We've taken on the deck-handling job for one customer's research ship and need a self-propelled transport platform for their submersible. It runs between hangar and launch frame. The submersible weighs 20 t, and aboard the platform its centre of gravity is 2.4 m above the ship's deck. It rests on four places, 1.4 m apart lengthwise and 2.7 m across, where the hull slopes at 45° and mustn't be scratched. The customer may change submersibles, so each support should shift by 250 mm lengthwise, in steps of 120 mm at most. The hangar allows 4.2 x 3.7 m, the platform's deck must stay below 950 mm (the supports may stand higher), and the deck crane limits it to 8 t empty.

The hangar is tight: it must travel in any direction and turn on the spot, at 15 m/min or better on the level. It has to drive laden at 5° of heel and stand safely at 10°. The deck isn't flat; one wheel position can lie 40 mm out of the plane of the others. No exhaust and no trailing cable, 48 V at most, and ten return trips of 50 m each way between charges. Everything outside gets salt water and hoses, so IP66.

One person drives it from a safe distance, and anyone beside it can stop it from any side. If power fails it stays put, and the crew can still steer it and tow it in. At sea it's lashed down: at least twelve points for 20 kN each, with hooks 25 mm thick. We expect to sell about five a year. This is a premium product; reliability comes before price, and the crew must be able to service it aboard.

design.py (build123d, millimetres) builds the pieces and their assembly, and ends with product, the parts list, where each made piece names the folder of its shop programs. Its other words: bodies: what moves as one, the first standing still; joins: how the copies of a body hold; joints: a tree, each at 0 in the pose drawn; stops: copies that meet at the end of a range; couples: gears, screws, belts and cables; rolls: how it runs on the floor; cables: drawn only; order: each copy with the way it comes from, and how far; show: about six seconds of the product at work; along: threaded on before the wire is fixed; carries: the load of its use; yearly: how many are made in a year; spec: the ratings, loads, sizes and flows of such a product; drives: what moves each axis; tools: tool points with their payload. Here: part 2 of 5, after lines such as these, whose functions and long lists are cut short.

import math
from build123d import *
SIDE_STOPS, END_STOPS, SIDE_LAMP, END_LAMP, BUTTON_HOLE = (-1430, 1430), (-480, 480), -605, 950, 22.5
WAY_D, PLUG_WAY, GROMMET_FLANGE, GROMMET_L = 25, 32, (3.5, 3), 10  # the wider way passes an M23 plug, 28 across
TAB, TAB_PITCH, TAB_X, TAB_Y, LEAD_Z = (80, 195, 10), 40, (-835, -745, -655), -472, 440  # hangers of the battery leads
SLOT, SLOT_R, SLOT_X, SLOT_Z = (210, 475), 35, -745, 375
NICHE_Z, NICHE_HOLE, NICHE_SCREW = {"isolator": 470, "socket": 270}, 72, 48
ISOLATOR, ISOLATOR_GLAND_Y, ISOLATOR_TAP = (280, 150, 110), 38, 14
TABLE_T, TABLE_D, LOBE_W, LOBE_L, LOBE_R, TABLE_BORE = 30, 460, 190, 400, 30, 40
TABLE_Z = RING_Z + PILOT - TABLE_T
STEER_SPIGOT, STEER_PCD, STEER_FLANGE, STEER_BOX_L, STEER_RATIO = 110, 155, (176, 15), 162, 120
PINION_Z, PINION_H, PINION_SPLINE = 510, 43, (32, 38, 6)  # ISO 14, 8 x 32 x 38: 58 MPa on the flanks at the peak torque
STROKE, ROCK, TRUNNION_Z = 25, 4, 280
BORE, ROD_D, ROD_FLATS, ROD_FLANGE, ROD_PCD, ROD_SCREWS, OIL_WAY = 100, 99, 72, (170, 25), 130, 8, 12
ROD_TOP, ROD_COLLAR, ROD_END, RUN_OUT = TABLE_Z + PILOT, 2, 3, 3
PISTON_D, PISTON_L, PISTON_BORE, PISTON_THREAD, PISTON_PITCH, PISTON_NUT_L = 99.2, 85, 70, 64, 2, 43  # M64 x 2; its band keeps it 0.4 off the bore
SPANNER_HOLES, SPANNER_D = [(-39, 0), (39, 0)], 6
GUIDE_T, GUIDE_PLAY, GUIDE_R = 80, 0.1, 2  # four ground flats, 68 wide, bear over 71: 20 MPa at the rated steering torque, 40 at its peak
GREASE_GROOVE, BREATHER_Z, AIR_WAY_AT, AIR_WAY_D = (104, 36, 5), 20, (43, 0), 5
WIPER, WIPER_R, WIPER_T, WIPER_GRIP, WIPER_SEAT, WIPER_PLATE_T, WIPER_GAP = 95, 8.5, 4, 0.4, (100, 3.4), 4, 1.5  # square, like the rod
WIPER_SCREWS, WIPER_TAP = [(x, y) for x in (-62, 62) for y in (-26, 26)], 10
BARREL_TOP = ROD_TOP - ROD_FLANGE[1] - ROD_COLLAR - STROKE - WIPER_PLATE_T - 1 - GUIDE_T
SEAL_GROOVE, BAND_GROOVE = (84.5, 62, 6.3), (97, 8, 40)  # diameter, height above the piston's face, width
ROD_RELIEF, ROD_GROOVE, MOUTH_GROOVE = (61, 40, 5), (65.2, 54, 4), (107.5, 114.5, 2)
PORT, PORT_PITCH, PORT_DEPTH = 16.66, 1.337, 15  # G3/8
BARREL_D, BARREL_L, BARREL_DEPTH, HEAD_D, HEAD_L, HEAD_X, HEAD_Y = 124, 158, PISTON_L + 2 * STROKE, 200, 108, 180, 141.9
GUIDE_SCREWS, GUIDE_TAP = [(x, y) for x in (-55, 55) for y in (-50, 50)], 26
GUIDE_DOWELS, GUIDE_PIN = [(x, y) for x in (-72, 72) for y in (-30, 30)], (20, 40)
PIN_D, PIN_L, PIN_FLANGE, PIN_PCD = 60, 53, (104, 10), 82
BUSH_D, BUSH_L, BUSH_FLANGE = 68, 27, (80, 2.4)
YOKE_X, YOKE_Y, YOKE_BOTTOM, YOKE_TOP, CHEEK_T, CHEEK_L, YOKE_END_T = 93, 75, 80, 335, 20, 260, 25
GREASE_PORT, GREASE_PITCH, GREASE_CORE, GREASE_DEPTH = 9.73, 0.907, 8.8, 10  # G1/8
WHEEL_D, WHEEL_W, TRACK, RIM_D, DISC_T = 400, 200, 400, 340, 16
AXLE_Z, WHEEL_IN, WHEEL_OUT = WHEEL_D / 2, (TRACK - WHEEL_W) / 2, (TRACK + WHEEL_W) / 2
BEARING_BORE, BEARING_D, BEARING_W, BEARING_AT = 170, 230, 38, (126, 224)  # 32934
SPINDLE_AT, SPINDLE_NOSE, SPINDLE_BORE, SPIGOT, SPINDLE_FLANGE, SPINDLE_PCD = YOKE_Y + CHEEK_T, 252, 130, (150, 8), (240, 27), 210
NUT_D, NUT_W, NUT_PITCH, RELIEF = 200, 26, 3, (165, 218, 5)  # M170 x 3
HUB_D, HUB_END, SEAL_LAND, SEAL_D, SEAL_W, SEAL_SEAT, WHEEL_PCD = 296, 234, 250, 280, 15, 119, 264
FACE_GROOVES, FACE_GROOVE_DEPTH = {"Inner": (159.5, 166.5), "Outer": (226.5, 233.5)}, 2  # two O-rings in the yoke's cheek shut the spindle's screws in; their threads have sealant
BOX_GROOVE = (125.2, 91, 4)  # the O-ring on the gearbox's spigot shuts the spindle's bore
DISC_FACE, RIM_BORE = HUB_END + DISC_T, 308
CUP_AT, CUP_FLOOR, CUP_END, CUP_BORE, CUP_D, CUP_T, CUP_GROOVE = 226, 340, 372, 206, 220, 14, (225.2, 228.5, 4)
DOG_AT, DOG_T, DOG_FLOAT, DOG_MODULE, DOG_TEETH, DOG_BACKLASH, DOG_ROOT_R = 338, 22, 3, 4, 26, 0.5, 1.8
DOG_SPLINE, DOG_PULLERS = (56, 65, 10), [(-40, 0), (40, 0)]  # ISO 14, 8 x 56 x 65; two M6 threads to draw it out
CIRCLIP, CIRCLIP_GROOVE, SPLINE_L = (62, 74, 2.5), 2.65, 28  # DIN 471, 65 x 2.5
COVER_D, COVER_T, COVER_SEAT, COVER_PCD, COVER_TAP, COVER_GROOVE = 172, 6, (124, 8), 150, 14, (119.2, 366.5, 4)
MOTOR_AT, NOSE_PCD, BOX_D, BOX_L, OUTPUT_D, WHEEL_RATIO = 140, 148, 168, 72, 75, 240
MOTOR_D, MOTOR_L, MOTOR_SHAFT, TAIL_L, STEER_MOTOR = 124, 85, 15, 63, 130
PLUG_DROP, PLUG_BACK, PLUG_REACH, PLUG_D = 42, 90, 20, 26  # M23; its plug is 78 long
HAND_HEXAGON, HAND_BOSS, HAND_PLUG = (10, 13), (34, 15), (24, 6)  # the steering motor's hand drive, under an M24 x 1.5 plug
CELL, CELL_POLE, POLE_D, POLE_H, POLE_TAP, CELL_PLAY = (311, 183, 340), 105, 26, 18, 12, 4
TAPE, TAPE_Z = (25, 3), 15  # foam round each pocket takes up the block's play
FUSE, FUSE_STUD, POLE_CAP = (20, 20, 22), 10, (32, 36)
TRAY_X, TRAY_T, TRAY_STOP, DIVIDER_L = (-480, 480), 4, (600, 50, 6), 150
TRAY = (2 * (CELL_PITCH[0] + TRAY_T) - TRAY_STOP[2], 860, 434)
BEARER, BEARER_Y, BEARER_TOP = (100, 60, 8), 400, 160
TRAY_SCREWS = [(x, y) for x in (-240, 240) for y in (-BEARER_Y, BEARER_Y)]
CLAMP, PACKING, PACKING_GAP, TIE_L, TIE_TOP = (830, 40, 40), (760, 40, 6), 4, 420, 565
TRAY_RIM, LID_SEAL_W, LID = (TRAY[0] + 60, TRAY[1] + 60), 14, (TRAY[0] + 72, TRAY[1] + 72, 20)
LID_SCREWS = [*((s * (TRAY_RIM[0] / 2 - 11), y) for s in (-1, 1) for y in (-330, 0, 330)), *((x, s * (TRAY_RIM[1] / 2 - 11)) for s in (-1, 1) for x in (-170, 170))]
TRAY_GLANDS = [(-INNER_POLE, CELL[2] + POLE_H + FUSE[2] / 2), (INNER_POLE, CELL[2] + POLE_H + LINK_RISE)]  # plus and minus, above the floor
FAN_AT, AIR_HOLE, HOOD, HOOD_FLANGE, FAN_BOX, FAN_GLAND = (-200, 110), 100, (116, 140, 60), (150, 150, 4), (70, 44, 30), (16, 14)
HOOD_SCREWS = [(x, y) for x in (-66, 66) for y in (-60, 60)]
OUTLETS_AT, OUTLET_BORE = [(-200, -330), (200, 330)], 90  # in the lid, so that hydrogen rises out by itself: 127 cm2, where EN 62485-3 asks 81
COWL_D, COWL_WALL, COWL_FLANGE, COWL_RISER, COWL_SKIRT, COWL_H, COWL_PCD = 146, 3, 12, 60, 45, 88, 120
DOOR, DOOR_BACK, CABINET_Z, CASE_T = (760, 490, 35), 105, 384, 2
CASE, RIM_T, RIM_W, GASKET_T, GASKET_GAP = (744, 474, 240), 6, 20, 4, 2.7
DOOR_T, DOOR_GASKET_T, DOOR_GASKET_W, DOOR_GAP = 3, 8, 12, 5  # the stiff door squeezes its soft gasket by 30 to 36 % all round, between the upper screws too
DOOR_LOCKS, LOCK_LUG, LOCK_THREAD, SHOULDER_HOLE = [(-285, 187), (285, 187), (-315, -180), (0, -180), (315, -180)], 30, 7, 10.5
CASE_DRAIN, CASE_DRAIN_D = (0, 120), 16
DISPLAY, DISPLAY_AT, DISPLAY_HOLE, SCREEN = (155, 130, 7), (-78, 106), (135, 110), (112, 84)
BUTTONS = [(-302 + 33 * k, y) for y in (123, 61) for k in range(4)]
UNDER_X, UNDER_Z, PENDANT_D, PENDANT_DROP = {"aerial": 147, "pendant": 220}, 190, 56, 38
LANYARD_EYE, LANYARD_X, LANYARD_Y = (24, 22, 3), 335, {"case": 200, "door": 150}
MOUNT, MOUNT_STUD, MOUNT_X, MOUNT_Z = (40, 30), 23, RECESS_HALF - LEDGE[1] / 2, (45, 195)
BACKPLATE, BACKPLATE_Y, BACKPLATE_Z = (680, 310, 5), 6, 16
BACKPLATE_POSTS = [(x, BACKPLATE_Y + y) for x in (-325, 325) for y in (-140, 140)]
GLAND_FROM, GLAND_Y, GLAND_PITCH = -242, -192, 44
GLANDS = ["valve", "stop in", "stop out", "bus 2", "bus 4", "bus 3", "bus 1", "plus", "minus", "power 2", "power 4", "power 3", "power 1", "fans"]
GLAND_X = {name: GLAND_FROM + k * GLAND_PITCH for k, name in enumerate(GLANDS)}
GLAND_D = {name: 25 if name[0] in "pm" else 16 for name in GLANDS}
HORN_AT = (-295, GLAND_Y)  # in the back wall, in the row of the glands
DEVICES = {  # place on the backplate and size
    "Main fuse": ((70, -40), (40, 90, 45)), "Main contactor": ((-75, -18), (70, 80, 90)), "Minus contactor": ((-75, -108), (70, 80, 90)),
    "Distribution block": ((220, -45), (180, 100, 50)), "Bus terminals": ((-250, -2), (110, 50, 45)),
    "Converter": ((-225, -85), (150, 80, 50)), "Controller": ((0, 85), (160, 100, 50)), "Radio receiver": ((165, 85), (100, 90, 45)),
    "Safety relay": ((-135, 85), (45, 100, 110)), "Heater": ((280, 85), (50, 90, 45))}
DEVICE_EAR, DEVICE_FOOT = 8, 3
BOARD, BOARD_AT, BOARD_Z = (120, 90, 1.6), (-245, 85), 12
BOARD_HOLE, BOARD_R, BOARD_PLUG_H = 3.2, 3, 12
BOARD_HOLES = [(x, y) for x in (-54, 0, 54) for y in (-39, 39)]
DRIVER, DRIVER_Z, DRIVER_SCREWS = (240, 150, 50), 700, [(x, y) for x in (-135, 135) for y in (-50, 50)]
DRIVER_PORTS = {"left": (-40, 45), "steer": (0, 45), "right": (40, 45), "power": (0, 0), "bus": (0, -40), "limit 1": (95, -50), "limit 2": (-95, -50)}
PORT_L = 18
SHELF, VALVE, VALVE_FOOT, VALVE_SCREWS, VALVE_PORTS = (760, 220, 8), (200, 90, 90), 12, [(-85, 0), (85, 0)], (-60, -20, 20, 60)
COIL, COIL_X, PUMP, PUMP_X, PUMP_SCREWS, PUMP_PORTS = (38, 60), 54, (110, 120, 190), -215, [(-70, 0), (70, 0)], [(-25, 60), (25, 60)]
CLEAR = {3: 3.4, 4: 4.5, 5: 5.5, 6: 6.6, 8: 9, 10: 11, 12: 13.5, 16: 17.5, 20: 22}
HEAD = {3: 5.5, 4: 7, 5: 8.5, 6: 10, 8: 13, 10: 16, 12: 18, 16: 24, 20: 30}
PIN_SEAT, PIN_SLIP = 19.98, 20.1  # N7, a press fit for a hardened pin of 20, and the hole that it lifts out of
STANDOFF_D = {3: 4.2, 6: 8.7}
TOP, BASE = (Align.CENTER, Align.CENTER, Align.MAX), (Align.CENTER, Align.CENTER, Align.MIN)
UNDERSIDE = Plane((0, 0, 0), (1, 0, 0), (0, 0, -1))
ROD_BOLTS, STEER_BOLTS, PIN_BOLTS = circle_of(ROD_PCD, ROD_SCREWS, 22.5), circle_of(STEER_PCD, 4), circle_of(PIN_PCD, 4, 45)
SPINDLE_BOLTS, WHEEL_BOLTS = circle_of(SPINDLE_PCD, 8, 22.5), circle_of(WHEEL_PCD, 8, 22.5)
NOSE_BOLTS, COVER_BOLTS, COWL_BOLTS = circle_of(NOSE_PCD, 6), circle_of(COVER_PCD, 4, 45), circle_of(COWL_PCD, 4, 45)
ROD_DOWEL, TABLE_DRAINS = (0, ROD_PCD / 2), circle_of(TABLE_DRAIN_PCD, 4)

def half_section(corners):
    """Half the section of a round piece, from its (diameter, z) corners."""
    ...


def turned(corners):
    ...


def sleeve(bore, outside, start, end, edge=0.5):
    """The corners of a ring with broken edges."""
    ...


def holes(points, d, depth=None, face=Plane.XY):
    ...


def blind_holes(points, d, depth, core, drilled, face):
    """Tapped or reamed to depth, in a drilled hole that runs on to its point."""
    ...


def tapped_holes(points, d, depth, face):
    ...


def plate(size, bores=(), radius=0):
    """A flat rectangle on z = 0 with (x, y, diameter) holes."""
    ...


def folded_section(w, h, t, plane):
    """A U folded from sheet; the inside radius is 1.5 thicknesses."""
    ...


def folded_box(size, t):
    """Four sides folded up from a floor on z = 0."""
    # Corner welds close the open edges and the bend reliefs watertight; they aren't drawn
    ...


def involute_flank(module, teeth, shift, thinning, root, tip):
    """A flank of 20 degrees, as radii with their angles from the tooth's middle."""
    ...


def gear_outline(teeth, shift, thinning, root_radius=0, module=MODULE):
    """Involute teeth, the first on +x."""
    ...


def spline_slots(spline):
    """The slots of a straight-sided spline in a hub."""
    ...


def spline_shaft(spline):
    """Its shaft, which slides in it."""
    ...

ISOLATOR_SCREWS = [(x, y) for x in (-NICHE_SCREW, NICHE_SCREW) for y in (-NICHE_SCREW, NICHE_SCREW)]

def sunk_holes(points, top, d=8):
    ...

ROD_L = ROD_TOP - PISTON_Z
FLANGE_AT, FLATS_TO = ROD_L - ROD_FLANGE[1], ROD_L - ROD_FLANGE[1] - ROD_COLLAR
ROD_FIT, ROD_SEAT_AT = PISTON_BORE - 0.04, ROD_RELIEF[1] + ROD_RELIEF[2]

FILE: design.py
ROD_PROFILE = [(PISTON_THREAD - 3, ROD_END), (PISTON_THREAD, ROD_END + 1.5), (PISTON_THREAD, ROD_SEAT_AT), (ROD_FIT - 2, ROD_SEAT_AT), (ROD_FIT, ROD_SEAT_AT + 3), (ROD_FIT, PISTON_L), (ROD_D - 2, PISTON_L), (ROD_D, PISTON_L + 3),
               (ROD_D, FLANGE_AT), (ROD_FLANGE[0] - 2, FLANGE_AT), (ROD_FLANGE[0], FLANGE_AT + 1), (ROD_FLANGE[0], ROD_L - 1), (ROD_FLANGE[0] - 2, ROD_L)]
PORT_CORE, PORT_DRILLED = 15.25, ROD_L / 2


def groove(bottom, at, width, outside):
    return half_section([(bottom, at), (outside + 2, at), (outside + 2, at + width), (bottom, at + width)])


def rod_flat():
    """What one flat takes off the rod; it runs out in a radius under the flange."""
    with BuildPart() as cut:
        with BuildSketch(Plane.XZ) as side:
            with Locations((ROD_FLATS / 2, PISTON_L)):
                Rectangle(ROD_D - ROD_FLATS, FLATS_TO - PISTON_L, align=Align.MIN)
            fillet(side.vertices().group_by(Axis.Y)[-1].sort_by(Axis.X)[0], RUN_OUT)
        extrude(amount=ROD_D / 2, both=True)
    return cut.part


def make_rod():
    flat = rod_flat()
    with BuildPart() as part:
        revolve(half_section([(OIL_WAY, ROD_END), *ROD_PROFILE, (OIL_WAY, ROD_L)]), Axis.Z)
        for seat in (ROD_RELIEF, ROD_GROOVE):
            revolve(groove(*seat, PISTON_BORE), Axis.Z, mode=Mode.SUBTRACT)
        with PolarLocations(0, 4):
            add(flat, mode=Mode.SUBTRACT)
        blind_holes([(0, 0)], PORT, PORT_DEPTH, PORT_CORE, PORT_DRILLED, Plane.XY.offset(ROD_L))
        holes(ROD_BOLTS, 16, ROD_FLANGE[1] + 1, Plane.XY.offset(ROD_L))
        holes([ROD_DOWEL], 10, ROD_FLANGE[1] + 1, Plane.XY.offset(ROD_L))
    return part.part


PISTON_OUTSIDE = [(PISTON_D - 2, 0), (PISTON_D, 3), (PISTON_D, PISTON_L - 0.5), (PISTON_D - 1, PISTON_L)]
PISTON_INSIDE = [(PISTON_BORE + 2, PISTON_L), (PISTON_BORE, PISTON_L - 3), (PISTON_BORE, PISTON_NUT_L), (PISTON_THREAD, PISTON_NUT_L), (PISTON_THREAD, 0)]


def make_piston():
    """It ends the stroke on the barrel's floor and on the rod guide."""
    with BuildPart() as part:
        revolve(half_section([*PISTON_OUTSIDE, *PISTON_INSIDE]), Axis.Z)
        for seat in (SEAL_GROOVE, BAND_GROOVE):
            revolve(groove(*seat, PISTON_D), Axis.Z, mode=Mode.SUBTRACT)
        holes(SPANNER_HOLES, SPANNER_D, SPANNER_D)
    return part.part


HEAD_AT, BARREL_Z = BARREL_L - HEAD_L, BARREL_TOP - BARREL_L
BARREL_OUTSIDE = [(BARREL_D - 6, 0), (BARREL_D, 3), (BARREL_D, HEAD_AT), (HEAD_D - 2, HEAD_AT), (HEAD_D, HEAD_AT + 1), (HEAD_D, BARREL_L - 1), (HEAD_D - 2, BARREL_L)]
BARREL_INSIDE = [(BORE + 3, BARREL_L), (BORE, BARREL_L - 4), (BORE, BARREL_L - BARREL_DEPTH)]
BUSH_SEAT, DOWEL_SEAT, DOWEL_CORE = BUSH_L + 1.5, GUIDE_PIN[1] / 2 + 1, GUIDE_PIN[0] - 0.3


def make_barrel():
    with BuildPart() as part:
        revolve(half_section([(0, 0), *BARREL_OUTSIDE, *BARREL_INSIDE, (0, BARREL_L - BARREL_DEPTH)]), Axis.Z)
        Box(HEAD_X, HEAD_Y, BARREL_L, align=BASE, mode=Mode.INTERSECT)
        for side in (-1, 1):
            holes([(0, TRUNNION_Z - BARREL_Z)], BUSH_D, BUSH_SEAT, Plane.YZ.offset(side * HEAD_X / 2))
        revolve(groove(MOUTH_GROOVE[0], BARREL_L - MOUTH_GROOVE[2], MOUTH_GROOVE[2], MOUTH_GROOVE[1] - 2), Axis.Z, mode=Mode.SUBTRACT)
        holes(GUIDE_SCREWS, CLEAR[12])
        blind_holes(GUIDE_DOWELS, PIN_SEAT, DOWEL_SEAT, DOWEL_CORE, DOWEL_SEAT + 3, Plane.XY.offset(BARREL_L))
    return part.part


def head_outline():
    with BuildSketch() as outline:
        Circle(HEAD_D / 2)
        Rectangle(HEAD_X, HEAD_Y, mode=Mode.INTERSECT)
    return outline.sketch


def guide_hole():
    with BuildSketch() as hole:
        RectangleRounded(ROD_FLATS + GUIDE_PLAY, ROD_FLATS + GUIDE_PLAY, GUIDE_R)
    return hole.sketch


def wiper_seat():
    with BuildSketch() as seat:
        RectangleRounded(WIPER_SEAT[0], WIPER_SEAT[0], WIPER_R)
    return seat.sketch


def rod_section(gap):
    with BuildSketch() as section:
        Circle(ROD_D / 2 + gap)
        Rectangle(ROD_FLATS + 2 * gap, ROD_FLATS + 2 * gap, mode=Mode.INTERSECT)
    return section.sketch


BREATHER_WAY, GREASE_WAY, GREASE_Z = HEAD_X / 2 - AIR_WAY_AT[0], (HEAD_X - GREASE_GROOVE[0]) / 2 + 2, GREASE_GROOVE[1] + GREASE_GROOVE[2] / 2


def make_rod_guide():
    """The cylinder's gland, in one piece: it passes the steering torque to four dowels. A ring groove takes grease to every flat, and a way of its own the air over the piston to the breather."""
    with BuildPart() as part:
        extrude(head_outline(), GUIDE_T)
        extrude(guide_hole(), GUIDE_T, mode=Mode.SUBTRACT)
        extrude(Plane.XY.offset(GUIDE_T) * wiper_seat(), -WIPER_SEAT[1], mode=Mode.SUBTRACT)
        with Locations((0, 0, GREASE_Z)):
            Cylinder(GREASE_GROOVE[0] / 2, GREASE_GROOVE[2], mode=Mode.SUBTRACT)
        tapped_holes(WIPER_SCREWS, 5, WIPER_TAP, Plane.XY.offset(GUIDE_T))
        tapped_holes(GUIDE_SCREWS, 12, GUIDE_TAP, UNDERSIDE)
        blind_holes(GUIDE_DOWELS, GUIDE_PIN[0] + 0.05, DOWEL_SEAT, DOWEL_CORE, DOWEL_SEAT + 3, UNDERSIDE)
        holes([AIR_WAY_AT], AIR_WAY_D, BREATHER_Z)
        for side, z, way in ((1, BREATHER_Z, BREATHER_WAY), (-1, GREASE_Z, GREASE_WAY)):
            blind_holes([(0, 0)], GREASE_PORT, GREASE_DEPTH, GREASE_CORE, way, Plane((side * HEAD_X / 2, 0, z), z_dir=(side, 0, 0)))
    return part.part


def make_wiper():
    """Grips the rod all round, and keeps water out of the bore and the grease on the flats."""
    with BuildPart() as part:
        add(plate((WIPER, WIPER, WIPER_T), radius=WIPER_R))
        extrude(rod_section(-WIPER_GRIP), WIPER_T, mode=Mode.SUBTRACT)
    return part.part


def make_wiper_plate():
    with BuildPart() as part:
        extrude(head_outline(), WIPER_PLATE_T)
        extrude(rod_section(WIPER_GAP), WIPER_PLATE_T, mode=Mode.SUBTRACT)
        sunk_holes(WIPER_SCREWS, WIPER_PLATE_T, 5)
    return part.part


def make_breather():
    with BuildPart() as part:
        add(thin_nut(4, 14, 5))
        revolve(half_section([(4, -7), (GREASE_PORT, -7), (GREASE_PORT, 0), (13, 5), (13, 10), (11, 11), (0, 11), (0, 8), (4, 8)]), Axis.Z)
    return part.part


def make_piston_seal():
    return turned(sleeve(SEAL_GROOVE[0], BORE + 2.4, 0.7, SEAL_GROOVE[2] - 0.7))


def make_guide_band():
    with BuildPart() as part:
        revolve(half_section(sleeve(BAND_GROOVE[0], BORE - 0.04, 0.1, BAND_GROOVE[2] - 0.1, 0.3)), Axis.Z, 357)
    return part.part


BURST_VALVE_L = 75


def make_burst_valve():
    with BuildPart() as part:
        with BuildSketch():
            RegularPolygon(12, 6, major_radius=False)
        extrude(amount=45)
        Cylinder(10, BURST_VALVE_L, align=BASE)
        Cylinder(PORT / 2, PORT_DEPTH - 3, align=TOP)
        Hole(4)
    return part.part


# Yoke

BUSH_FIT, BUSH_BORE, PIN_FIT = BUSH_D + 0.09, PIN_D + 0.15, PIN_D - 0.04  # the bore closes to 60.06 when the bush is pressed in
BUSH_OUTSIDE = [(BUSH_D - 1.5, -BUSH_L), (BUSH_FIT, 2 - BUSH_L), (BUSH_FIT, 0), (BUSH_FLANGE[0], 0), (BUSH_FLANGE[0], BUSH_FLANGE[1])]
BUSH_INSIDE = [(BUSH_BORE + 2, BUSH_FLANGE[1]), (BUSH_BORE, BUSH_FLANGE[1] - 1), (BUSH_BORE, -BUSH_L)]
PIN_PROFILE = [(PIN_FIT - 2, -PIN_L), (PIN_FIT, 2 - PIN_L), (PIN_FIT, 0), (PIN_FLANGE[0] - 1, 0), (PIN_FLANGE[0], 0.5), (PIN_FLANGE[0], PIN_FLANGE[1] - 1), (PIN_FLANGE[0] - 2, PIN_FLANGE[1])]


def make_trunnion_bush():
    return turned([*BUSH_OUTSIDE, *BUSH_INSIDE])


def make_trunnion_pin():
    with BuildPart() as part:
        revolve(half_section([(GREASE_CORE, -PIN_L), *PIN_PROFILE, (GREASE_CORE, PIN_FLANGE[1])]), Axis.Z)
        holes([(0, 0)], GREASE_PORT, GREASE_DEPTH, Plane.XY.offset(PIN_FLANGE[1]))
        holes(PIN_BOLTS, CLEAR[10])
    return part.part


def make_grease_nipple():
    with BuildPart() as part:
        add(thin_nut(3, 11, 3))
        revolve(half_section([(2, -6), (GREASE_PORT, -6), (GREASE_PORT, 0), (8, 3), (4.5, 6), (6.5, 8), (4, 11), (2, 11)]), Axis.Z)
    return part.part


def mouth(d, z, at=(0, 0), lead=1):
    """A lead-in at the upper end of a bore."""
    with Locations((*at, z)):
        Cone(d / 2, d / 2 + lead, lead, align=TOP, mode=Mode.SUBTRACT)


YOKE_H, YOKE_MID = YOKE_TOP - YOKE_BOTTOM, (YOKE_TOP + YOKE_BOTTOM) / 2
CHEEK_AXLE, END_TRUNNION = (0, AXLE_Z - YOKE_MID), (0, TRUNNION_Z - YOKE_MID)
YOKE_WAY = (PLUG_BACK - MOTOR_AT, AXLE_Z - PLUG_DROP - YOKE_MID)
CHEEK_TAPS, YOKE_END_TAPS = [(x, y + CHEEK_AXLE[1]) for x, y in SPINDLE_BOLTS], [(x, y + END_TRUNNION[1]) for x, y in PIN_BOLTS]


def make_yoke_cheek():
    with BuildPart() as part:
        add(plate((CHEEK_L, YOKE_H, CHEEK_T), [(*CHEEK_AXLE, SPIGOT[0])], 10))
        mouth(SPIGOT[0], CHEEK_T, CHEEK_AXLE)
        for inner, outer in FACE_GROOVES.values():
            with BuildSketch(Plane.XY.offset(CHEEK_T)), Locations(CHEEK_AXLE):
                Circle(outer / 2)
                Circle(inner / 2, mode=Mode.SUBTRACT)
            extrude(amount=-FACE_GROOVE_DEPTH, mode=Mode.SUBTRACT)
        holes(CHEEK_TAPS, 12)
    return part.part


def make_yoke_end():
    with BuildPart() as part:
        add(plate((2 * YOKE_Y, YOKE_H, YOKE_END_T), [(*END_TRUNNION, PIN_D), (*YOKE_WAY, PLUG_WAY)]))
        mouth(PIN_D, YOKE_END_T, END_TRUNNION)
        holes(YOKE_END_TAPS, 10)
    return part.part


# Hub: z runs outward along the axle

SPINDLE_BACK, SPINDLE_SEAT, SPIGOT_FIT = SPINDLE_AT - SPIGOT[1], BEARING_BORE - 0.02, SPIGOT[0] - 0.05
SPINDLE_FRONT, SHOULDER_D, SPINDLE_SINK, NOSE_TAP = SPINDLE_AT + SPINDLE_FLANGE[1], 186, 13, 22
SPINDLE_REAR = [(SPIGOT_FIT - 2, SPINDLE_BACK), (SPIGOT_FIT, SPINDLE_BACK + 1), (SPIGOT_FIT, SPINDLE_AT), (SPINDLE_FLANGE[0] - 2, SPINDLE_AT), (SPINDLE_FLANGE[0], SPINDLE_AT + 1)]
SPINDLE_OUTSIDE = [(SPINDLE_FLANGE[0], SPINDLE_FRONT - 2.5), (SPINDLE_FLANGE[0] - 2, SPINDLE_FRONT), (SHOULDER_D, SPINDLE_FRONT), (SHOULDER_D, BEARING_AT[0]), (SPINDLE_SEAT, BEARING_AT[0]), (SPINDLE_SEAT, SPINDLE_NOSE - 2), (SPINDLE_SEAT - 4, SPINDLE_NOSE)]
SPINDLE_INSIDE = [(SPINDLE_BORE + 2, SPINDLE_NOSE), (SPINDLE_BORE, SPINDLE_NOSE - 3), (SPINDLE_BORE, SPINDLE_BACK)]


def make_spindle():
    with BuildPart() as part:
        revolve(half_section([*SPINDLE_REAR, *SPINDLE_OUTSIDE, *SPINDLE_INSIDE]), Axis.Z)
        revolve(groove(*RELIEF, BEARING_BORE), Axis.Z, mode=Mode.SUBTRACT)
        with Locations(Plane.XY.offset(SPINDLE_FRONT)), Locations(*SPINDLE_BOLTS):
            CounterBoreHole(CLEAR[12] / 2, HEAD[12] / 2 + 1, SPINDLE_SINK, SPINDLE_FLANGE[1] + 1)
        tapped_holes(NOSE_BOLTS, 10, NOSE_TAP, Plane.XY.offset(SPINDLE_NOSE))
    return part.part


SLEEVE_BORE, SLEEVE_LEAD = SPINDLE_FLANGE[0] - 0.18, 5  # a shrink fit, still tight on a warm spindle
SLEEVE_OUTSIDE = [(SEAL_LAND - 1, SPINDLE_AT), (SEAL_LAND, SPINDLE_AT + 0.5), (SEAL_LAND, SPINDLE_FRONT - SLEEVE_LEAD), (SEAL_LAND - 3, SPINDLE_FRONT)]
SLEEVE_INSIDE = [(SLEEVE_BORE, SPINDLE_FRONT), (SLEEVE_BORE, SPINDLE_AT + 1), (SLEEVE_BORE + 2, SPINDLE_AT)]


def make_seal_sleeve():
    """The hub seal's land: stainless, ground without lead, and pressed hot onto the spindle's flange."""
    return turned([*SLEEVE_OUTSIDE, *SLEEVE_INSIDE])


HUB_FIT, HUB_SEAT, HUB_LAND, HUB_ROOM, HUB_TAP = HUB_D - 0.1, BEARING_D - 0.08, 216, SEAL_LAND + 6, 30
HUB_OUTSIDE = [(HUB_FIT - 2, WHEEL_IN), (HUB_FIT, WHEEL_IN + 1), (HUB_FIT, HUB_END - 1.5), (HUB_FIT - 3, HUB_END)]
HUB_FRONT = [(HUB_SEAT + 1.5, HUB_END), (HUB_SEAT, HUB_END - 1.5), (HUB_SEAT, BEARING_AT[1] - BEARING_W), (HUB_LAND, BEARING_AT[1] - BEARING_W)]
HUB_REAR = [(SEAL_D + 2, WHEEL_IN), (SEAL_D, WHEEL_IN + 2), (SEAL_D, SEAL_SEAT), (HUB_ROOM, SEAL_SEAT), (HUB_ROOM, BEARING_AT[0]), (HUB_SEAT + 2, BEARING_AT[0]), (HUB_SEAT, BEARING_AT[0] + 1), (HUB_SEAT, BEARING_AT[0] + BEARING_W), (HUB_LAND, BEARING_AT[0] + BEARING_W)]


def make_hub():
    with BuildPart() as part:
        revolve(half_section([*HUB_OUTSIDE, *HUB_FRONT, *HUB_REAR[::-1]]), Axis.Z)
        tapped_holes(WHEEL_BOLTS, 16, HUB_TAP, Plane.XY.offset(HUB_END))
    return part.part


CUP_FIT, CUP_FRONT, CUP_TEETH_TO = BEARING_D - 0.2, DISC_FACE + CUP_T, CUP_END - COVER_SEAT[1]
DOG_D, CUP_TIPS, CUP_ROOTS = (DOG_MODULE * (DOG_TEETH + more) for more in (2, -1.5, 2.5))
CUP_REAR = [(CUP_FIT - 2, CUP_AT), (CUP_FIT, CUP_AT + 1), (CUP_FIT, DISC_FACE), (HUB_D - 2, DISC_FACE), (HUB_D, DISC_FACE + 1)]
CUP_OUTSIDE = [(HUB_D, CUP_FRONT - 1), (HUB_D - 2, CUP_FRONT), (CUP_D, CUP_FRONT), (CUP_D, CUP_END - 4), (CUP_D - 8, CUP_END)]
CUP_MOUTH = [(COVER_SEAT[0] + 1.2, CUP_END), (COVER_SEAT[0], CUP_END - 1), (COVER_SEAT[0], CUP_TEETH_TO), (CUP_TIPS, CUP_TEETH_TO), (CUP_TIPS, CUP_FLOOR)]
CUP_INSIDE = [(CUP_BORE + 2, CUP_AT), (CUP_BORE, CUP_AT + 1), (CUP_BORE, CUP_FLOOR)]


def cup_teeth():
    """The corners of the gaps between the cup's inner teeth."""
    flank = involute_flank(DOG_MODULE, DOG_TEETH, 0, 0, CUP_TIPS / 2 - 0.1, CUP_ROOTS / 2)
    gap = [*((r, -a) for r, a in flank), *flank[::-1]]
    return [(r * math.cos(a + turn), r * math.sin(a + turn)) for turn in (2 * math.pi * k / DOG_TEETH for k in range(DOG_TEETH)) for r, a in gap]


def make_drive_cup():
    with BuildPart() as part:
        revolve(half_section([*CUP_REAR, *CUP_OUTSIDE, *CUP_MOUTH, *CUP_INSIDE[::-1]]), Axis.Z)
        revolve(groove(*CUP_GROOVE, CUP_FIT), Axis.Z, mode=Mode.SUBTRACT)
        with BuildSketch(Plane.XY.offset(CUP_FLOOR)):
            Polygon(*cup_teeth(), align=None)
        extrude(amount=CUP_TEETH_TO - CUP_FLOOR, mode=Mode.SUBTRACT)
        holes(WHEEL_BOLTS, CLEAR[16], CUP_T + 1, Plane.XY.offset(CUP_FRONT))
        tapped_holes(COVER_BOLTS, 8, COVER_TAP, Plane.XY.offset(CUP_END))
    return part.part


def make_drive_dog():
    """Sits on the gearbox's spline and slides in the cup's teeth, so that only torque passes. It stays in for towing: the wheel is braked through it."""
    with BuildPart() as part:
        extrude(gear_outline(DOG_TEETH, 0, DOG_BACKLASH, DOG_ROOT_R, DOG_MODULE), DOG_T)
        revolve(half_section(sleeve(DOG_SPLINE[0], DOG_D + 0.02, 0, DOG_T, 1)), Axis.Z, mode=Mode.INTERSECT)
        extrude(spline_slots(DOG_SPLINE), DOG_T, mode=Mode.SUBTRACT)
        holes(DOG_PULLERS, 6)
    return part.part


def make_circlip():
    # Its lugs are left out
    with BuildPart() as part:
        revolve(half_section(sleeve(*CIRCLIP[:2], 0, CIRCLIP[2], 0.1)), Axis.Z, 345)
    return part.part


COVER_AT, COVER_FIT, COVER_FACE = CUP_TEETH_TO + 0.5, COVER_SEAT[0] - 0.2, CUP_END + COVER_T
COVER_ROOM = [(92, COVER_AT), (90, COVER_AT + 1), (90, DOG_AT + SPLINE_L + DOG_FLOAT)]
COVER_PROFILE = [(COVER_FIT - 1, COVER_AT), (COVER_FIT, COVER_AT + 0.5), (COVER_FIT, CUP_END), (COVER_D - 1, CUP_END), (COVER_D, CUP_END + 0.5), (COVER_D, COVER_FACE - 1), (COVER_D - 2, COVER_FACE)]


def make_hub_cover():
    with BuildPart() as part:
        revolve(half_section([(0, COVER_ROOM[-1][1]), *COVER_ROOM[::-1], *COVER_PROFILE, (0, COVER_FACE)]), Axis.Z)
        revolve(groove(*COVER_GROOVE, COVER_FIT), Axis.Z, mode=Mode.SUBTRACT)
        holes(COVER_BOLTS, CLEAR[8], COVER_T + 1, Plane.XY.offset(COVER_FACE))
        holes([(0, 0)], GREASE_PORT, GREASE_DEPTH, Plane.XY.offset(COVER_FACE))
    return part.part


def make_wheel_centre():
    with BuildPart() as part:
        revolve(half_section([(HUB_D + 2, WHEEL_IN), (RIM_D, WHEEL_IN), (RIM_D, WHEEL_OUT), (RIM_BORE + 6, WHEEL_OUT), (RIM_BORE, DISC_FACE), (BEARING_D + 2, DISC_FACE), (BEARING_D, DISC_FACE - 1),
                              (BEARING_D, HUB_END), (HUB_D, HUB_END), (HUB_D, WHEEL_IN + 1)]), Axis.Z)
        holes(WHEEL_BOLTS, CLEAR[16], DISC_T + 1, Plane.XY.offset(DISC_FACE))
    return part.part


def make_tyre():
    return turned([(RIM_D, WHEEL_IN), (WHEEL_D - 10, WHEEL_IN + 2), (WHEEL_D, WHEEL_IN + 7), (WHEEL_D, WHEEL_OUT - 7), (WHEEL_D - 10, WHEEL_OUT - 2), (RIM_D, WHEEL_OUT)])


def make_bearing_cone():
    # Its rollers are drawn as one with it
    return turned([(BEARING_BORE + 4, 0), (198, 0), (198, 6), (219.9, 8), (210, 35), (186, 35), (186, 37), (BEARING_BORE + 2, 37), (BEARING_BORE, 36), (BEARING_BORE, 2)])


def make_bearing_cup():
    return turned([(220, 8), (BEARING_D - 1, 8), (BEARING_D, 8.5), (BEARING_D, BEARING_W - 2), (BEARING_D - 4, BEARING_W), (209, BEARING_W)])


def make_hub_seal():
    """Its lip faces the sea, so that water presses it shut and grease from the nipple purges past it."""
    return turned([(SEAL_D, 0), (SEAL_D, SEAL_W - 1), (SEAL_D - 2, SEAL_W), (SEAL_LAND + 2, SEAL_W), (SEAL_LAND - 0.6, 4), (SEAL_LAND + 6, 3), (SEAL_LAND + 8, SEAL_W - 4), (SEAL_D - 8, SEAL_W - 4), (SEAL_D - 8, 0)])


def make_lock_nut():
    with BuildPart() as part:
        revolve(half_section(sleeve(BEARING_BORE, NUT_D, 0, NUT_W, 1)), Axis.Z)
        with PolarLocations(NUT_D / 2, 4):
            Box(14, 16, NUT_W, align=BASE, mode=Mode.SUBTRACT)
    return part.part


# Gearmotors, bought as sealed units: z runs from the motor's tail shield toward the output

SHIELD, SHAFT_ROOM, STATOR_D, ROTOR_D, ROTOR_TAIL = 10, MOTOR_SHAFT + 0.06, 112, 64, 57
MOTOR_ROOM = [(0, 0), (SHAFT_ROOM, 0), (SHAFT_ROOM, SHIELD), (STATOR_D, SHIELD), (STATOR_D, MOTOR_L - SHIELD), (SHAFT_ROOM, MOTOR_L - SHIELD), (SHAFT_ROOM, MOTOR_L), (0, MOTOR_L)]


def make_wheel_motor_case():
    with BuildPart() as part:
        Cylinder(MOTOR_D / 2, MOTOR_L, align=BASE)
        revolve(half_section(MOTOR_ROOM), Axis.Z, mode=Mode.SUBTRACT)
    return part.part


def make_steering_motor_case():
    with BuildPart() as part:
        Box(STEER_MOTOR, STEER_MOTOR, MOTOR_L, align=BASE)
        chamfer(part.edges().filter_by(Axis.Z), 18)
        revolve(half_section(MOTOR_ROOM), Axis.Z, mode=Mode.SUBTRACT)
    return part.part


def make_stator():
    return turned([(ROTOR_D + 1, 22), (72, 22), (72, 13), (102, 13), (102, 22), (STATOR_D, 22), (STATOR_D, 63), (102, 63), (102, 72), (72, 72), (72, 63), (ROTOR_D + 1, 63)])


def make_rotor():
    """The rotor on its shaft, which ends in the first sun pinion."""
    low, high = SHIELD + 0.1, MOTOR_L - SHIELD - 0.1
    return turned([(0, -ROTOR_TAIL), (MOTOR_SHAFT, -ROTOR_TAIL), (MOTOR_SHAFT, low), (22, low), (22, 22), (ROTOR_D, 22), (ROTOR_D, 63), (22, 63), (22, high), (MOTOR_SHAFT, high), (MOTOR_SHAFT, 95), (20, 95), (20, 110), (0, 110)])


def make_steering_rotor():
    """Its tail ends in a hexagon: with the set's brakes lifted, 3 N m there steer it laden, 2.4 turns to the degree."""
    with BuildPart() as part:
        add(make_rotor())
        with BuildSketch(Plane.XY.offset(-ROTOR_TAIL)):
            RegularPolygon(HAND_HEXAGON[0] / 2, 6, major_radius=False)
        extrude(amount=-HAND_HEXAGON[1])
    return part.part


def make_brake():
    return turned([(86, 0), (102, 0), (102, -40), (24, -40), (24, -8.4), (86, -8.4)])


def make_brake_disc():
    return turned(sleeve(MOTOR_SHAFT, 80, -8.2, -0.2))


def make_encoder():
    return turned(sleeve(MOTOR_SHAFT + 0.4, 58, -58, -40))


def make_motor_cap():
    """The sealed cap over brake and encoder, with its keyed angle socket."""
    with BuildPart() as part:
        revolve(half_section([(MOTOR_D - 8, 0), (MOTOR_D - 2, 0), (MOTOR_D - 2, 4 - TAIL_L), (MOTOR_D - 10, -TAIL_L), (0, -TAIL_L), (0, 3 - TAIL_L), (MOTOR_D - 12, 3 - TAIL_L), (MOTOR_D - 8, 5 - TAIL_L)]), Axis.Z)
        with Locations((0, -PLUG_DROP, -TAIL_L)):
            Box(PLUG_D + 2, PLUG_D + 2, PLUG_BACK - TAIL_L + PLUG_D / 2 + 1, align=TOP)
        with Locations((0, -PLUG_DROP, -PLUG_BACK)):
            Cylinder(PLUG_D / 2, PLUG_REACH, rotation=(0, 90, 0), align=BASE)
    return part.part


HAND_FACE = -TAIL_L - HAND_BOSS[1]


def make_steering_motor_cap():
    with BuildPart() as part:
        add(make_motor_cap())
        with Locations((0, 0, -TAIL_L)):
            Cylinder(HAND_BOSS[0] / 2, HAND_BOSS[1], align=TOP)
        holes([(0, 0)], HAND_PLUG[0])
    return part.part


def make_hand_drive_plug():
    """A screw plug with a sealing face."""
    with BuildPart() as part:
        with BuildSketch():
            RegularPolygon(HAND_BOSS[0] / 2 - 2, 6, major_radius=False)
        extrude(amount=-HAND_PLUG[1])
        Cylinder(HAND_PLUG[0] / 2, HAND_PLUG[1], align=BASE)
    return part.part


BOX_FLANGE, BOX_ROOM, LAST_STAGE_D = SPINDLE_NOSE - MOTOR_AT, 108, 128
BOX_FACE, OUTPUT_SHOULDER = BOX_FLANGE + BOX_L, DOG_AT - MOTOR_AT
CARRIER = [(0, 111), (22, 111), (22, 95), (BOX_ROOM - 14, 95), (BOX_ROOM - 14, 112), (40, 112), (40, 118), (BOX_ROOM - 8, 118), (BOX_ROOM - 8, 140), (50, 140), (50, 146)]

def make_wheel_gearbox():
    with BuildPart() as part:
        revolve(half_section([(30, MOTOR_L), (SPINDLE_BORE - 4, MOTOR_L), (SPINDLE_BORE - 0.06, MOTOR_L + 2), (SPINDLE_BORE - 0.06, BOX_FLANGE), (BOX_D, BOX_FLANGE), (BOX_D, BOX_FACE), (110, BOX_FACE), (110, BOX_FACE + 10),
                              (OUTPUT_D + 0.06, BOX_FACE + 10), (OUTPUT_D + 0.06, BOX_FACE - 6), (LAST_STAGE_D, BOX_FACE - 6), (LAST_STAGE_D, 145.9), (BOX_ROOM, 145.9), (BOX_ROOM, MOTOR_L + 8), (30, MOTOR_L + 8)]), Axis.Z)
        revolve(groove(*BOX_GROOVE, SPINDLE_BORE), Axis.Z, mode=Mode.SUBTRACT)
        holes(NOSE_BOLTS, CLEAR[10])
    return part.part


def make_wheel_carrier():
    # The three planet stages are drawn as one with the splined output shaft
    with BuildPart() as part:
        revolve(half_section([*CARRIER, (LAST_STAGE_D - 2, 146), (LAST_STAGE_D - 2, BOX_FACE - 6.1), (OUTPUT_D, BOX_FACE - 6.1), (OUTPUT_D, OUTPUT_SHOULDER), (0, OUTPUT_SHOULDER)]), Axis.Z)
        extrude(Plane.XY.offset(OUTPUT_SHOULDER) * spline_shaft(DOG_SPLINE), SPLINE_L)
        revolve(groove(CIRCLIP[0], OUTPUT_SHOULDER + DOG_T, CIRCLIP_GROOVE, DOG_SPLINE[1]), Axis.Z, mode=Mode.SUBTRACT)
    return part.part


STEER_FACE = MOTOR_L + STEER_BOX_L
STEER_MOTOR_Z = TABLE_Z - STEER_FACE
SHAFT_SHOULDER = PINION_Z - STEER_MOTOR_Z
SHAFT_END = SHAFT_SHOULDER + PINION_H - 1


def make_steering_gearbox():
    under, nose = STEER_FACE - STEER_FLANGE[1], STEER_FACE + TABLE_T + 1  # its spigot fills the turning plate's hole, so no water stands on its seal
    with BuildPart() as part:
        revolve(half_section([(30, MOTOR_L), (STEER_MOTOR, MOTOR_L), (STEER_MOTOR, MOTOR_L + 20), (122, MOTOR_L + 20), (122, under), (STEER_FLANGE[0], under), (STEER_FLANGE[0], STEER_FACE), (STEER_SPIGOT, STEER_FACE), (STEER_SPIGOT, nose - 1),
                              (STEER_SPIGOT - 2, nose), (45.06, nose), (45.06, 190), (BOX_ROOM, 190), (BOX_ROOM, MOTOR_L + 8), (30, MOTOR_L + 8)]), Axis.Z)
        holes(STEER_BOLTS, CLEAR[10])
    return part.part


def make_steering_carrier():
    # The three planet stages are drawn as one with the splined output shaft
    with BuildPart() as part:
        revolve(half_section([*CARRIER, (BOX_ROOM - 2, 146), (BOX_ROOM - 2, 189.9), (45, 189.9), (45, SHAFT_SHOULDER), (0, SHAFT_SHOULDER)]), Axis.Z)
        extrude(Plane.XY.offset(SHAFT_SHOULDER) * spline_shaft(PINION_SPLINE), SHAFT_END - SHAFT_SHOULDER)
        holes([(0, 0)], 10, 22, Plane.XY.offset(SHAFT_END))
    return part.part


def make_driver():
    with BuildPart() as part:
        Box(*DRIVER, align=BASE)
        fillet(part.edges().filter_by(Axis.Z), 8)
        Box(DRIVER[0] + 54, DRIVER[1] - 20, 6, align=BASE)
        with BuildSketch(Plane.XY.offset(DRIVER[2])):
            for name, at in DRIVER_PORTS.items():
                with Locations(at):
                    Circle(15 if name == "power" else 8 if name[:3] in ("bus", "lim") else PLUG_D / 2)
        extrude(amount=PORT_L)
        holes(DRIVER_SCREWS, CLEAR[8])
    return part.part


# Batteries

POLES, POLE_TOP = [(-CELL_POLE, 0), (CELL_POLE, 0)], CELL[2] + POLE_H


def make_battery():
    with BuildPart() as part:
        Box(*CELL, align=BASE)
        chamfer(part.edges().group_by(Axis.Z)[0], 6)
        with Locations(Plane.XY.offset(CELL[2])), Locations(*POLES):
            Cylinder(POLE_D / 2, POLE_H, align=BASE)
        holes(POLES, 8, POLE_TAP, Plane.XY.offset(POLE_TOP))
    return part.part


def make_pocket_tape():
    with BuildPart() as part:
        with BuildSketch(Plane.XY.offset(TAPE_Z)):
            Rectangle(*(side + CELL_PLAY for side in CELL[:2]))
            Rectangle(*(side + CELL_PLAY - 2 * TAPE[1] for side in CELL[:2]), mode=Mode.SUBTRACT)
        extrude(amount=TAPE[0])
    return part.part


def make_terminal_fuse():
    """A cube fuse on a cap that covers the pole, with the M8 screw that holds it there."""
    with BuildPart() as part:
        Box(*FUSE, align=BASE)
        fillet(part.edges().filter_by(Axis.Z), 4)
        Cylinder(4, FUSE_STUD, align=TOP)
        revolve(half_section([(0, 0), (POLE_D + 1, 0), (POLE_D + 1, 1 - POLE_H), (POLE_CAP[0], 1 - POLE_H), (POLE_CAP[0], 2), (0, 2)]), Axis.Z)
    return part.part


def make_pole_cap():
    d, height = POLE_CAP
    return turned([(POLE_D - 0.6, 0), (d, 0), (d, height - 6), (d - 8, height), (d - 11, height), (POLE_D - 0.6, height - 8)])


TIE_RODS = [(0, -BEARER_Y), (0, BEARER_Y)]
TRAY_INSIDE = (TRAY[0] - 2 * TRAY_T, TRAY[1] - 2 * TRAY_T)


def make_battery_tray():
    """Floor and sides of a battery box."""
    with BuildPart() as part:
        extrude(folded_section(TRAY[0], TRAY[2], TRAY_T, Plane.XZ), TRAY[1] / 2, both=True)
        holes([*TRAY_SCREWS, *TIE_RODS], CLEAR[8])
    return part.part


FAN_TAPS = [(FAN_AT[0] + x, FAN_AT[1] + y) for x, y in HOOD_SCREWS]


def make_tray_back():
    """It stands on the floor, between the sides."""
    with BuildPart() as part:
        with BuildSketch() as outline:
            Rectangle(TRAY_INSIDE[0], TRAY[2] - TRAY_T, align=(Align.CENTER, Align.MIN))
            fillet(outline.vertices().group_by(Axis.Y)[0], 1.5 * TRAY_T)
        extrude(amount=TRAY_T)
    return part.part


def make_tray_front():
    with BuildPart() as part:
        add(make_tray_back())
        holes([FAN_AT], AIR_HOLE)
        holes(FAN_TAPS, 5)
        holes(TRAY_GLANDS, 25.5)
    return part.part


def make_tray_rim():
    with BuildPart() as part:
        with BuildSketch():
            RectangleRounded(*TRAY_RIM, 3)
            Rectangle(*TRAY_INSIDE, mode=Mode.SUBTRACT)
        extrude(amount=RIM_T)
        holes(LID_SCREWS, 6)
    return part.part


def make_tray_stop():
    return plate(TRAY_STOP)


def make_tray_divider():
    return plate((DIVIDER_L, *TRAY_STOP[1:]))


def make_tray_packing():
    """Foam under the clamp bar, squeezed by a third, that takes up the blocks' heights."""
    return plate(PACKING)


def make_clamp_bar():
    return plate(CLAMP, [(y, 0, CLEAR[8]) for _, y in TIE_RODS])


def make_lid_gasket():
    with BuildPart() as part:
        with BuildSketch():
            RectangleRounded(*(side + 2 + 2 * LID_SEAL_W for side in TRAY_INSIDE), 10)
            RectangleRounded(*(side + 2 for side in TRAY_INSIDE), 4, mode=Mode.SUBTRACT)
        extrude(amount=GASKET_T)
    return part.part


LID_HOLES = [*((x, y, SHOULDER_HOLE) for x, y in LID_SCREWS), *((x, y, OUTLET_BORE) for x, y in OUTLETS_AT), *((x + u, y + v, CLEAR[5]) for x, y in OUTLETS_AT for u, v in COWL_BOLTS)]


def make_battery_lid():
    with BuildPart() as part:
        add(folded_box(LID, CASE_T))
        for x, y, d in LID_HOLES:
            holes([(x, y)], d)
    return part.part


FAN_GLANDS = {side: Location((s * FAN_BOX[0] / 2, 0, HOOD[2] + FAN_BOX[2] / 2), (0, 90 * s, 0)) for side, s in (("left", -1), ("right", 1))}
FAN_GLANDS["front"] = Location((0, 0, HOOD[2] + FAN_BOX[2]))


def make_battery_fan():
    """It blows fresh air in, and its terminals lie outside the gas. A gasketed flange and a hood that is open below; its baffles, filter and fan wheel are left out"""
    with BuildPart() as part:
        add(plate(HOOD_FLANGE, [(x, y, CLEAR[5]) for x, y in HOOD_SCREWS], 5))
        Box(*HOOD, align=BASE)
        Cylinder(AIR_HOLE / 2 - 0.5, TRAY_T + 4, align=TOP)
        with Locations((0, -4, HOOD_FLANGE[2])):
            Box(HOOD[0] - 4, HOOD[1], HOOD[2] - HOOD_FLANGE[2] - 2, align=BASE, mode=Mode.SUBTRACT)
        holes([(0, 0)], AIR_HOLE - 10, 20, Plane.XY.offset(HOOD_FLANGE[2]))
        with Locations((0, 0, HOOD[2])):
            Box(*FAN_BOX, align=BASE)
        with Locations(*FAN_GLANDS.values()):
            Cylinder(FAN_GLAND[0] / 2, FAN_GLAND[1], align=BASE)
    return part.part


def make_air_outlet():
    """A gasketed flange, a riser and a cap on four ribs, whose skirt ends well above the lid; its spray baffles are left out"""
    riser, inside, roof = OUTLET_BORE + 2 * COWL_WALL, COWL_D - 2 * COWL_WALL, COWL_H - COWL_WALL
    with BuildPart() as part:
        revolve(half_section([(OUTLET_BORE, 0), (inside, 0), (inside, COWL_FLANGE), (riser, COWL_FLANGE), (riser, COWL_RISER), (OUTLET_BORE, COWL_RISER)]), Axis.Z)
        revolve(half_section([(0, roof), (inside, roof), (inside, COWL_SKIRT), (COWL_D, COWL_SKIRT), (COWL_D, roof), (inside, COWL_H), (0, COWL_H)]), Axis.Z)
        with BuildSketch(Plane.XY.offset(COWL_SKIRT)), PolarLocations((OUTLET_BORE + COWL_D) / 4, 4):
            Rectangle((inside - OUTLET_BORE) / 2, COWL_WALL)
        extrude(amount=roof - COWL_SKIRT)
        holes(COWL_BOLTS, 5, COWL_FLANGE - 2)
    return part.part


# Cabinet

CASE_FLOOR = Plane.XZ.offset(CASE[1] / 2)
MOUNT_HOLES = [(s * MOUNT_X, z) for s in (-1, 1) for z in MOUNT_Z]
UNDER_HOLES = [(x, UNDER_Z) for x in UNDER_X.values()]


def make_cabinet_case():
    with BuildPart() as part:
        add(folded_box(CASE, CASE_T))
        for name in GLANDS:
            holes([(GLAND_X[name], GLAND_Y)], GLAND_D[name] + 0.5)
        holes([HORN_AT], BUTTON_HOLE)
        holes(BACKPLATE_POSTS, STANDOFF_D[6])
        holes(MOUNT_HOLES, CLEAR[8], CASE_T + 1, CASE_FLOOR)
        holes(UNDER_HOLES, BUTTON_HOLE, CASE_T + 1, CASE_FLOOR)
        holes([CASE_DRAIN], CASE_DRAIN_D + 0.5, CASE_T + 1, CASE_FLOOR)
    return part.part


def make_cabinet_rim():
    """The four outer screws go into corner plates, which are held on two edges."""
    with BuildPart() as part:
        with BuildSketch():
            RectangleRounded(*CASE[:2], 2)
            Rectangle(CASE[0] - 2 * RIM_W, CASE[1] - 2 * RIM_W, mode=Mode.SUBTRACT)
            for x, y in DOOR_LOCKS:
                outward = [Align.MIN if at > 0 else Align.MAX for at in (x, y)]
                to_side, to_edge = CASE[0] / 2 - abs(x) - 5, CASE[1] / 2 - abs(y) - 5
                with Locations((x, y)):
                    Circle(LOCK_LUG / 2)
                    Rectangle(LOCK_LUG, to_edge, align=(Align.CENTER, outward[1]))
                if x:
                    with Locations((x, y - math.copysign(LOCK_LUG / 2, y))):
                        Rectangle(to_side, to_edge + LOCK_LUG / 2, align=outward)
        extrude(amount=RIM_T)
        holes(DOOR_LOCKS, 6)
    return part.part


def make_door_gasket():
    with BuildPart() as part:
        with BuildSketch():
            RectangleRounded(*(side - RIM_W + DOOR_GASKET_W for side in CASE[:2]), 4 + DOOR_GASKET_W)
            RectangleRounded(*(side - RIM_W - DOOR_GASKET_W for side in CASE[:2]), 4, mode=Mode.SUBTRACT)
        extrude(amount=DOOR_GASKET_T)
    return part.part


DISPLAY_SCREWS = [(x, y) for x in (-72.5, 72.5) for y in (-45, 45)]
DOOR_HOLES = [*((-x, y, SHOULDER_HOLE) for x, y in DOOR_LOCKS), *((-x, y, BUTTON_HOLE) for x, y in BUTTONS), *((-DISPLAY_AT[0] - x, DISPLAY_AT[1] + y, CLEAR[3]) for x, y in DISPLAY_SCREWS)]


def make_cabinet_door():
    """Drawn face down, so x is as seen from inside."""
    with BuildPart() as part:
        add(folded_box(DOOR, DOOR_T))
        for x, y, d in DOOR_HOLES:
            holes([(x, y)], d)
        with Locations((-DISPLAY_AT[0], DISPLAY_AT[1])):
            Box(*DISPLAY_HOLE, 4 * DOOR_T, mode=Mode.SUBTRACT)
    return part.part


EYE_AT = LANYARD_EYE[1] - LANYARD_EYE[0] / 3


def make_lanyard_eye():
    with BuildPart() as part:
        with BuildSketch() as outline:
            Rectangle(*LANYARD_EYE[:2], align=(Align.CENTER, Align.MIN))
            fillet(outline.vertices().group_by(Axis.Y)[-1], 8)
        extrude(amount=LANYARD_EYE[2])
        holes([(0, EYE_AT)], 8)
    return part.part


def device_screws(size):
    return [(s * (size[0] / 2 + DEVICE_EAR), 0) for s in (-1, 1)]


DEVICE_TAPS = [(at[0] + x, at[1] + y) for at, size in DEVICES.values() for x, y in device_screws(size)]
BOARD_POSTS = [(BOARD_AT[0] + x, BOARD_AT[1] + y) for x, y in BOARD_HOLES]


def make_backplate():
    return plate(BACKPLATE, [*((x, y - BACKPLATE_Y, CLEAR[6]) for x, y in BACKPLATE_POSTS), *((x, y, 5) for x, y in DEVICE_TAPS), *((x, y, STANDOFF_D[3]) for x, y in BOARD_POSTS)], 5)


def make_relay_board():
    return plate(BOARD, [(x, y, BOARD_HOLE) for x, y in BOARD_HOLES], BOARD_R)


def make_device(name):
    """Switchgear on two feet, with a terminal strip on its face."""
    size = DEVICES[name][1]
    with BuildPart() as part:
        Box(size[0], size[1], size[2] - 8, align=BASE)
        fillet(part.edges().filter_by(Axis.Z), 4)
        Box(size[0] - 8, size[1] - 16, size[2], align=BASE)
        Box(size[0] + 4 * DEVICE_EAR, 20, DEVICE_FOOT, align=BASE)
        holes(device_screws(size), CLEAR[5])
    return part.part


DISPLAY_DEPTH, DISPLAY_TAP = 40, 6


def make_display():
    with BuildPart() as part:
        Box(*DISPLAY, align=BASE)
        fillet(part.edges().filter_by(Axis.Z), 5)
        Box(DISPLAY_HOLE[0] - 1, DISPLAY_HOLE[1] - 1, DISPLAY_DEPTH, align=TOP)
        with Locations((0, 0, DISPLAY[2])):
            Box(*SCREEN, 2, align=TOP, mode=Mode.SUBTRACT)
        holes(DISPLAY_SCREWS, 3, DISPLAY_TAP)
    return part.part


def make_screen():
    return plate((*SCREEN, 1.5))


BARREL_BACK = 36


def panel_fitting(head):
    """A fitting for a 22.5 hole: its head stands on z = 0, its M22 barrel runs back through the panel."""
    return turned([(0, -BARREL_BACK), (20, -BARREL_BACK), (22, 1 - BARREL_BACK), (22, 0), *head])


def make_stop_button():
    return panel_fitting([(30, 0), (30, 14), (22, 14), (22, 24), (40, 24), (40, 32), (30, 38), (0, 40)])


def make_beacon():
    return panel_fitting([(50, 0), (50, 20), (44, 32), (28, 41), (0, 44)])


def make_horn():
    return panel_fitting([(43, 0), (43, 18), (39, 20), (14, 20), (14, 14), (0, 14)])


def make_door_button():
    return panel_fitting([(29, 0), (29, 9), (24, 10), (23, 13), (0, 14)])


def make_mode_selector():
    """A key switch, radio or pendant."""
    with BuildPart() as part:
        add(make_door_button())
        with Locations((0, 0, 14)):
            Box(2, 8, 12, align=TOP, mode=Mode.SUBTRACT)
    return part.part


def make_aerial():
    return panel_fitting([(40, 0), (40, 70), (26, 76), (26, 100), (0, 102)])


def make_pendant_socket():
    """An angle housing: its capped mouth faces outward, under the door."""
    with BuildPart() as part:
        add(panel_fitting([(44, 0), (44, 6), (36, 8), (36, PENDANT_DROP), (0, PENDANT_DROP)]))
        with Locations(Location((0, 0, PENDANT_DROP), (-90, 0, 0))):
            add(turned([(0, -24), (40, -24), (46, -20), (46, 22), (PENDANT_D, 22), (PENDANT_D, 37), (PENDANT_D - 6, 40), (0, 40)]))
    return part.part


def thin_nut(d, flats, height):
    with BuildPart() as part:
        with BuildSketch():
            RegularPolygon(flats / 2, 6, major_radius=False)
            Circle(d / 2, mode=Mode.SUBTRACT)
        extrude(amount=height)
    return part.part


GLAND_BORE, GLAND_L = {16: 10, 25: 19}, 30


def make_gland(d):
    with BuildPart() as part:
        add(thin_nut(d - 1, d + 5, 8))
        revolve(half_section([(GLAND_BORE[d], -10), (d, -10), (d, 8), (d + 4, 8), (d + 4, GLAND_L - 6), (GLAND_BORE[d] + 4, GLAND_L), (GLAND_BORE[d], GLAND_L)]), Axis.Z)
    return part.part


def make_case_drain():
    """Lets condensate out and the case breathe; its sintered filter is left out"""
    with BuildPart() as part:
        add(thin_nut(6, CASE_DRAIN_D + 5, 12))
        revolve(half_section([(6, -10), (CASE_DRAIN_D, -10), (CASE_DRAIN_D, 0), (6, 0)]), Axis.Z)
        holes([(0, -CASE_T - 1.5)], 3, face=Plane.XZ)
    return part.part


def make_drain_nut():
    """Castellated, so that water on the floor reaches the drain."""
    with BuildPart() as part:
        add(thin_nut(CASE_DRAIN_D, CASE_DRAIN_D + 5, 7))
        with PolarLocations(0, 3, 90, 180):
            Box(2 * CASE_DRAIN_D, 4, 2.5, align=BASE, mode=Mode.SUBTRACT)
    return part.part


def make_grommet(bore, hole=WAY_D):
    flange, thick = hole + 2 * GROMMET_FLANGE[0], GROMMET_FLANGE[1]
    return turned([(bore, -GROMMET_L), (hole - 2, -GROMMET_L), (hole + 0.6, 2 - GROMMET_L), (hole + 0.6, 0), (flange, 0), (flange, thick - 1), (flange - 2, thick), (bore, thick)])


def captive_screw(head, shoulder):
    """An M6 shoulder screw; its shoulder sets the gasket's squeeze."""
    with BuildPart() as part:
        revolve(half_section([(0, -shoulder - LOCK_THREAD), (6, -shoulder - LOCK_THREAD), (6, -shoulder), (10, -shoulder), (10, 0), (head, 0), (head, 4), (0.8 * head, 7), (0, 7)]), Axis.Z)
        with Locations((0, 0, 7)):
            Box(3, head / 2, 4, align=TOP, mode=Mode.SUBTRACT)
    return part.part


def make_mount():
    """A rubber buffer with an M8 stud on top and an M8 thread below."""
    return turned([(8, 0), (MOUNT[0], 0), (MOUNT[0], MOUNT[1]), (8, MOUNT[1]), (8, MOUNT[1] + MOUNT_STUD), (0, MOUNT[1] + MOUNT_STUD), (0, 12), (8, 12)])


NICHE_BACK = 55


def make_charging_socket():
    with BuildPart() as part:
        with BuildSketch():
            RectangleRounded(90, 2 * NICHE_SCREW + 20, 10)
        extrude(amount=6)
        revolve(half_section([(0, -NICHE_BACK), (NICHE_HOLE - 2, -NICHE_BACK), (NICHE_HOLE - 2, 55), (78, 55), (78, 68), (0, 72)]), Axis.Z)
        holes([(0, -NICHE_SCREW), (0, NICHE_SCREW)], CLEAR[6])
    return part.part


LEAD_LANES = [x + s * TAB_PITCH / 2 for x in TAB_X for s in (-1, 1)]
ISOLATOR_GLANDS = [*((x - SLOT_X, ISOLATOR_GLAND_Y) for x in LEAD_LANES), (0, -ISOLATOR_GLAND_Y)]


def make_isolator():
    """Its sealed case lies behind the niche, with a gland for each lead; only the handle comes through."""
    with BuildPart() as part:
        Box(*ISOLATOR, align=TOP)
        fillet(part.edges().filter_by(Axis.Z), 10)
        revolve(half_section([(0, 0), (NICHE_HOLE - 2, 0), (NICHE_HOLE - 2, 12), (60, 36), (0, 36)]), Axis.Z)
        Box(18, 66, 64, align=BASE)
        with Locations(Plane.XY.offset(-ISOLATOR[2])), Locations(*ISOLATOR_GLANDS):
            Cylinder(15, GLAND_L, align=TOP)
        holes(ISOLATOR_SCREWS, 6, ISOLATOR_TAP)
    return part.part


SHELF_HOLES = [(x, z - sum(MOUNT_Z) / 2) for x, z in MOUNT_HOLES]
SHELF_TAPS = [*VALVE_SCREWS, *((PUMP_X + x, y) for x, y in PUMP_SCREWS)]
VALVE_END = VALVE[0] / 2 - 25


def make_valve_shelf():
    return plate(SHELF, [(x, y, 8) for x, y in (*SHELF_HOLES, *SHELF_TAPS)], 10)
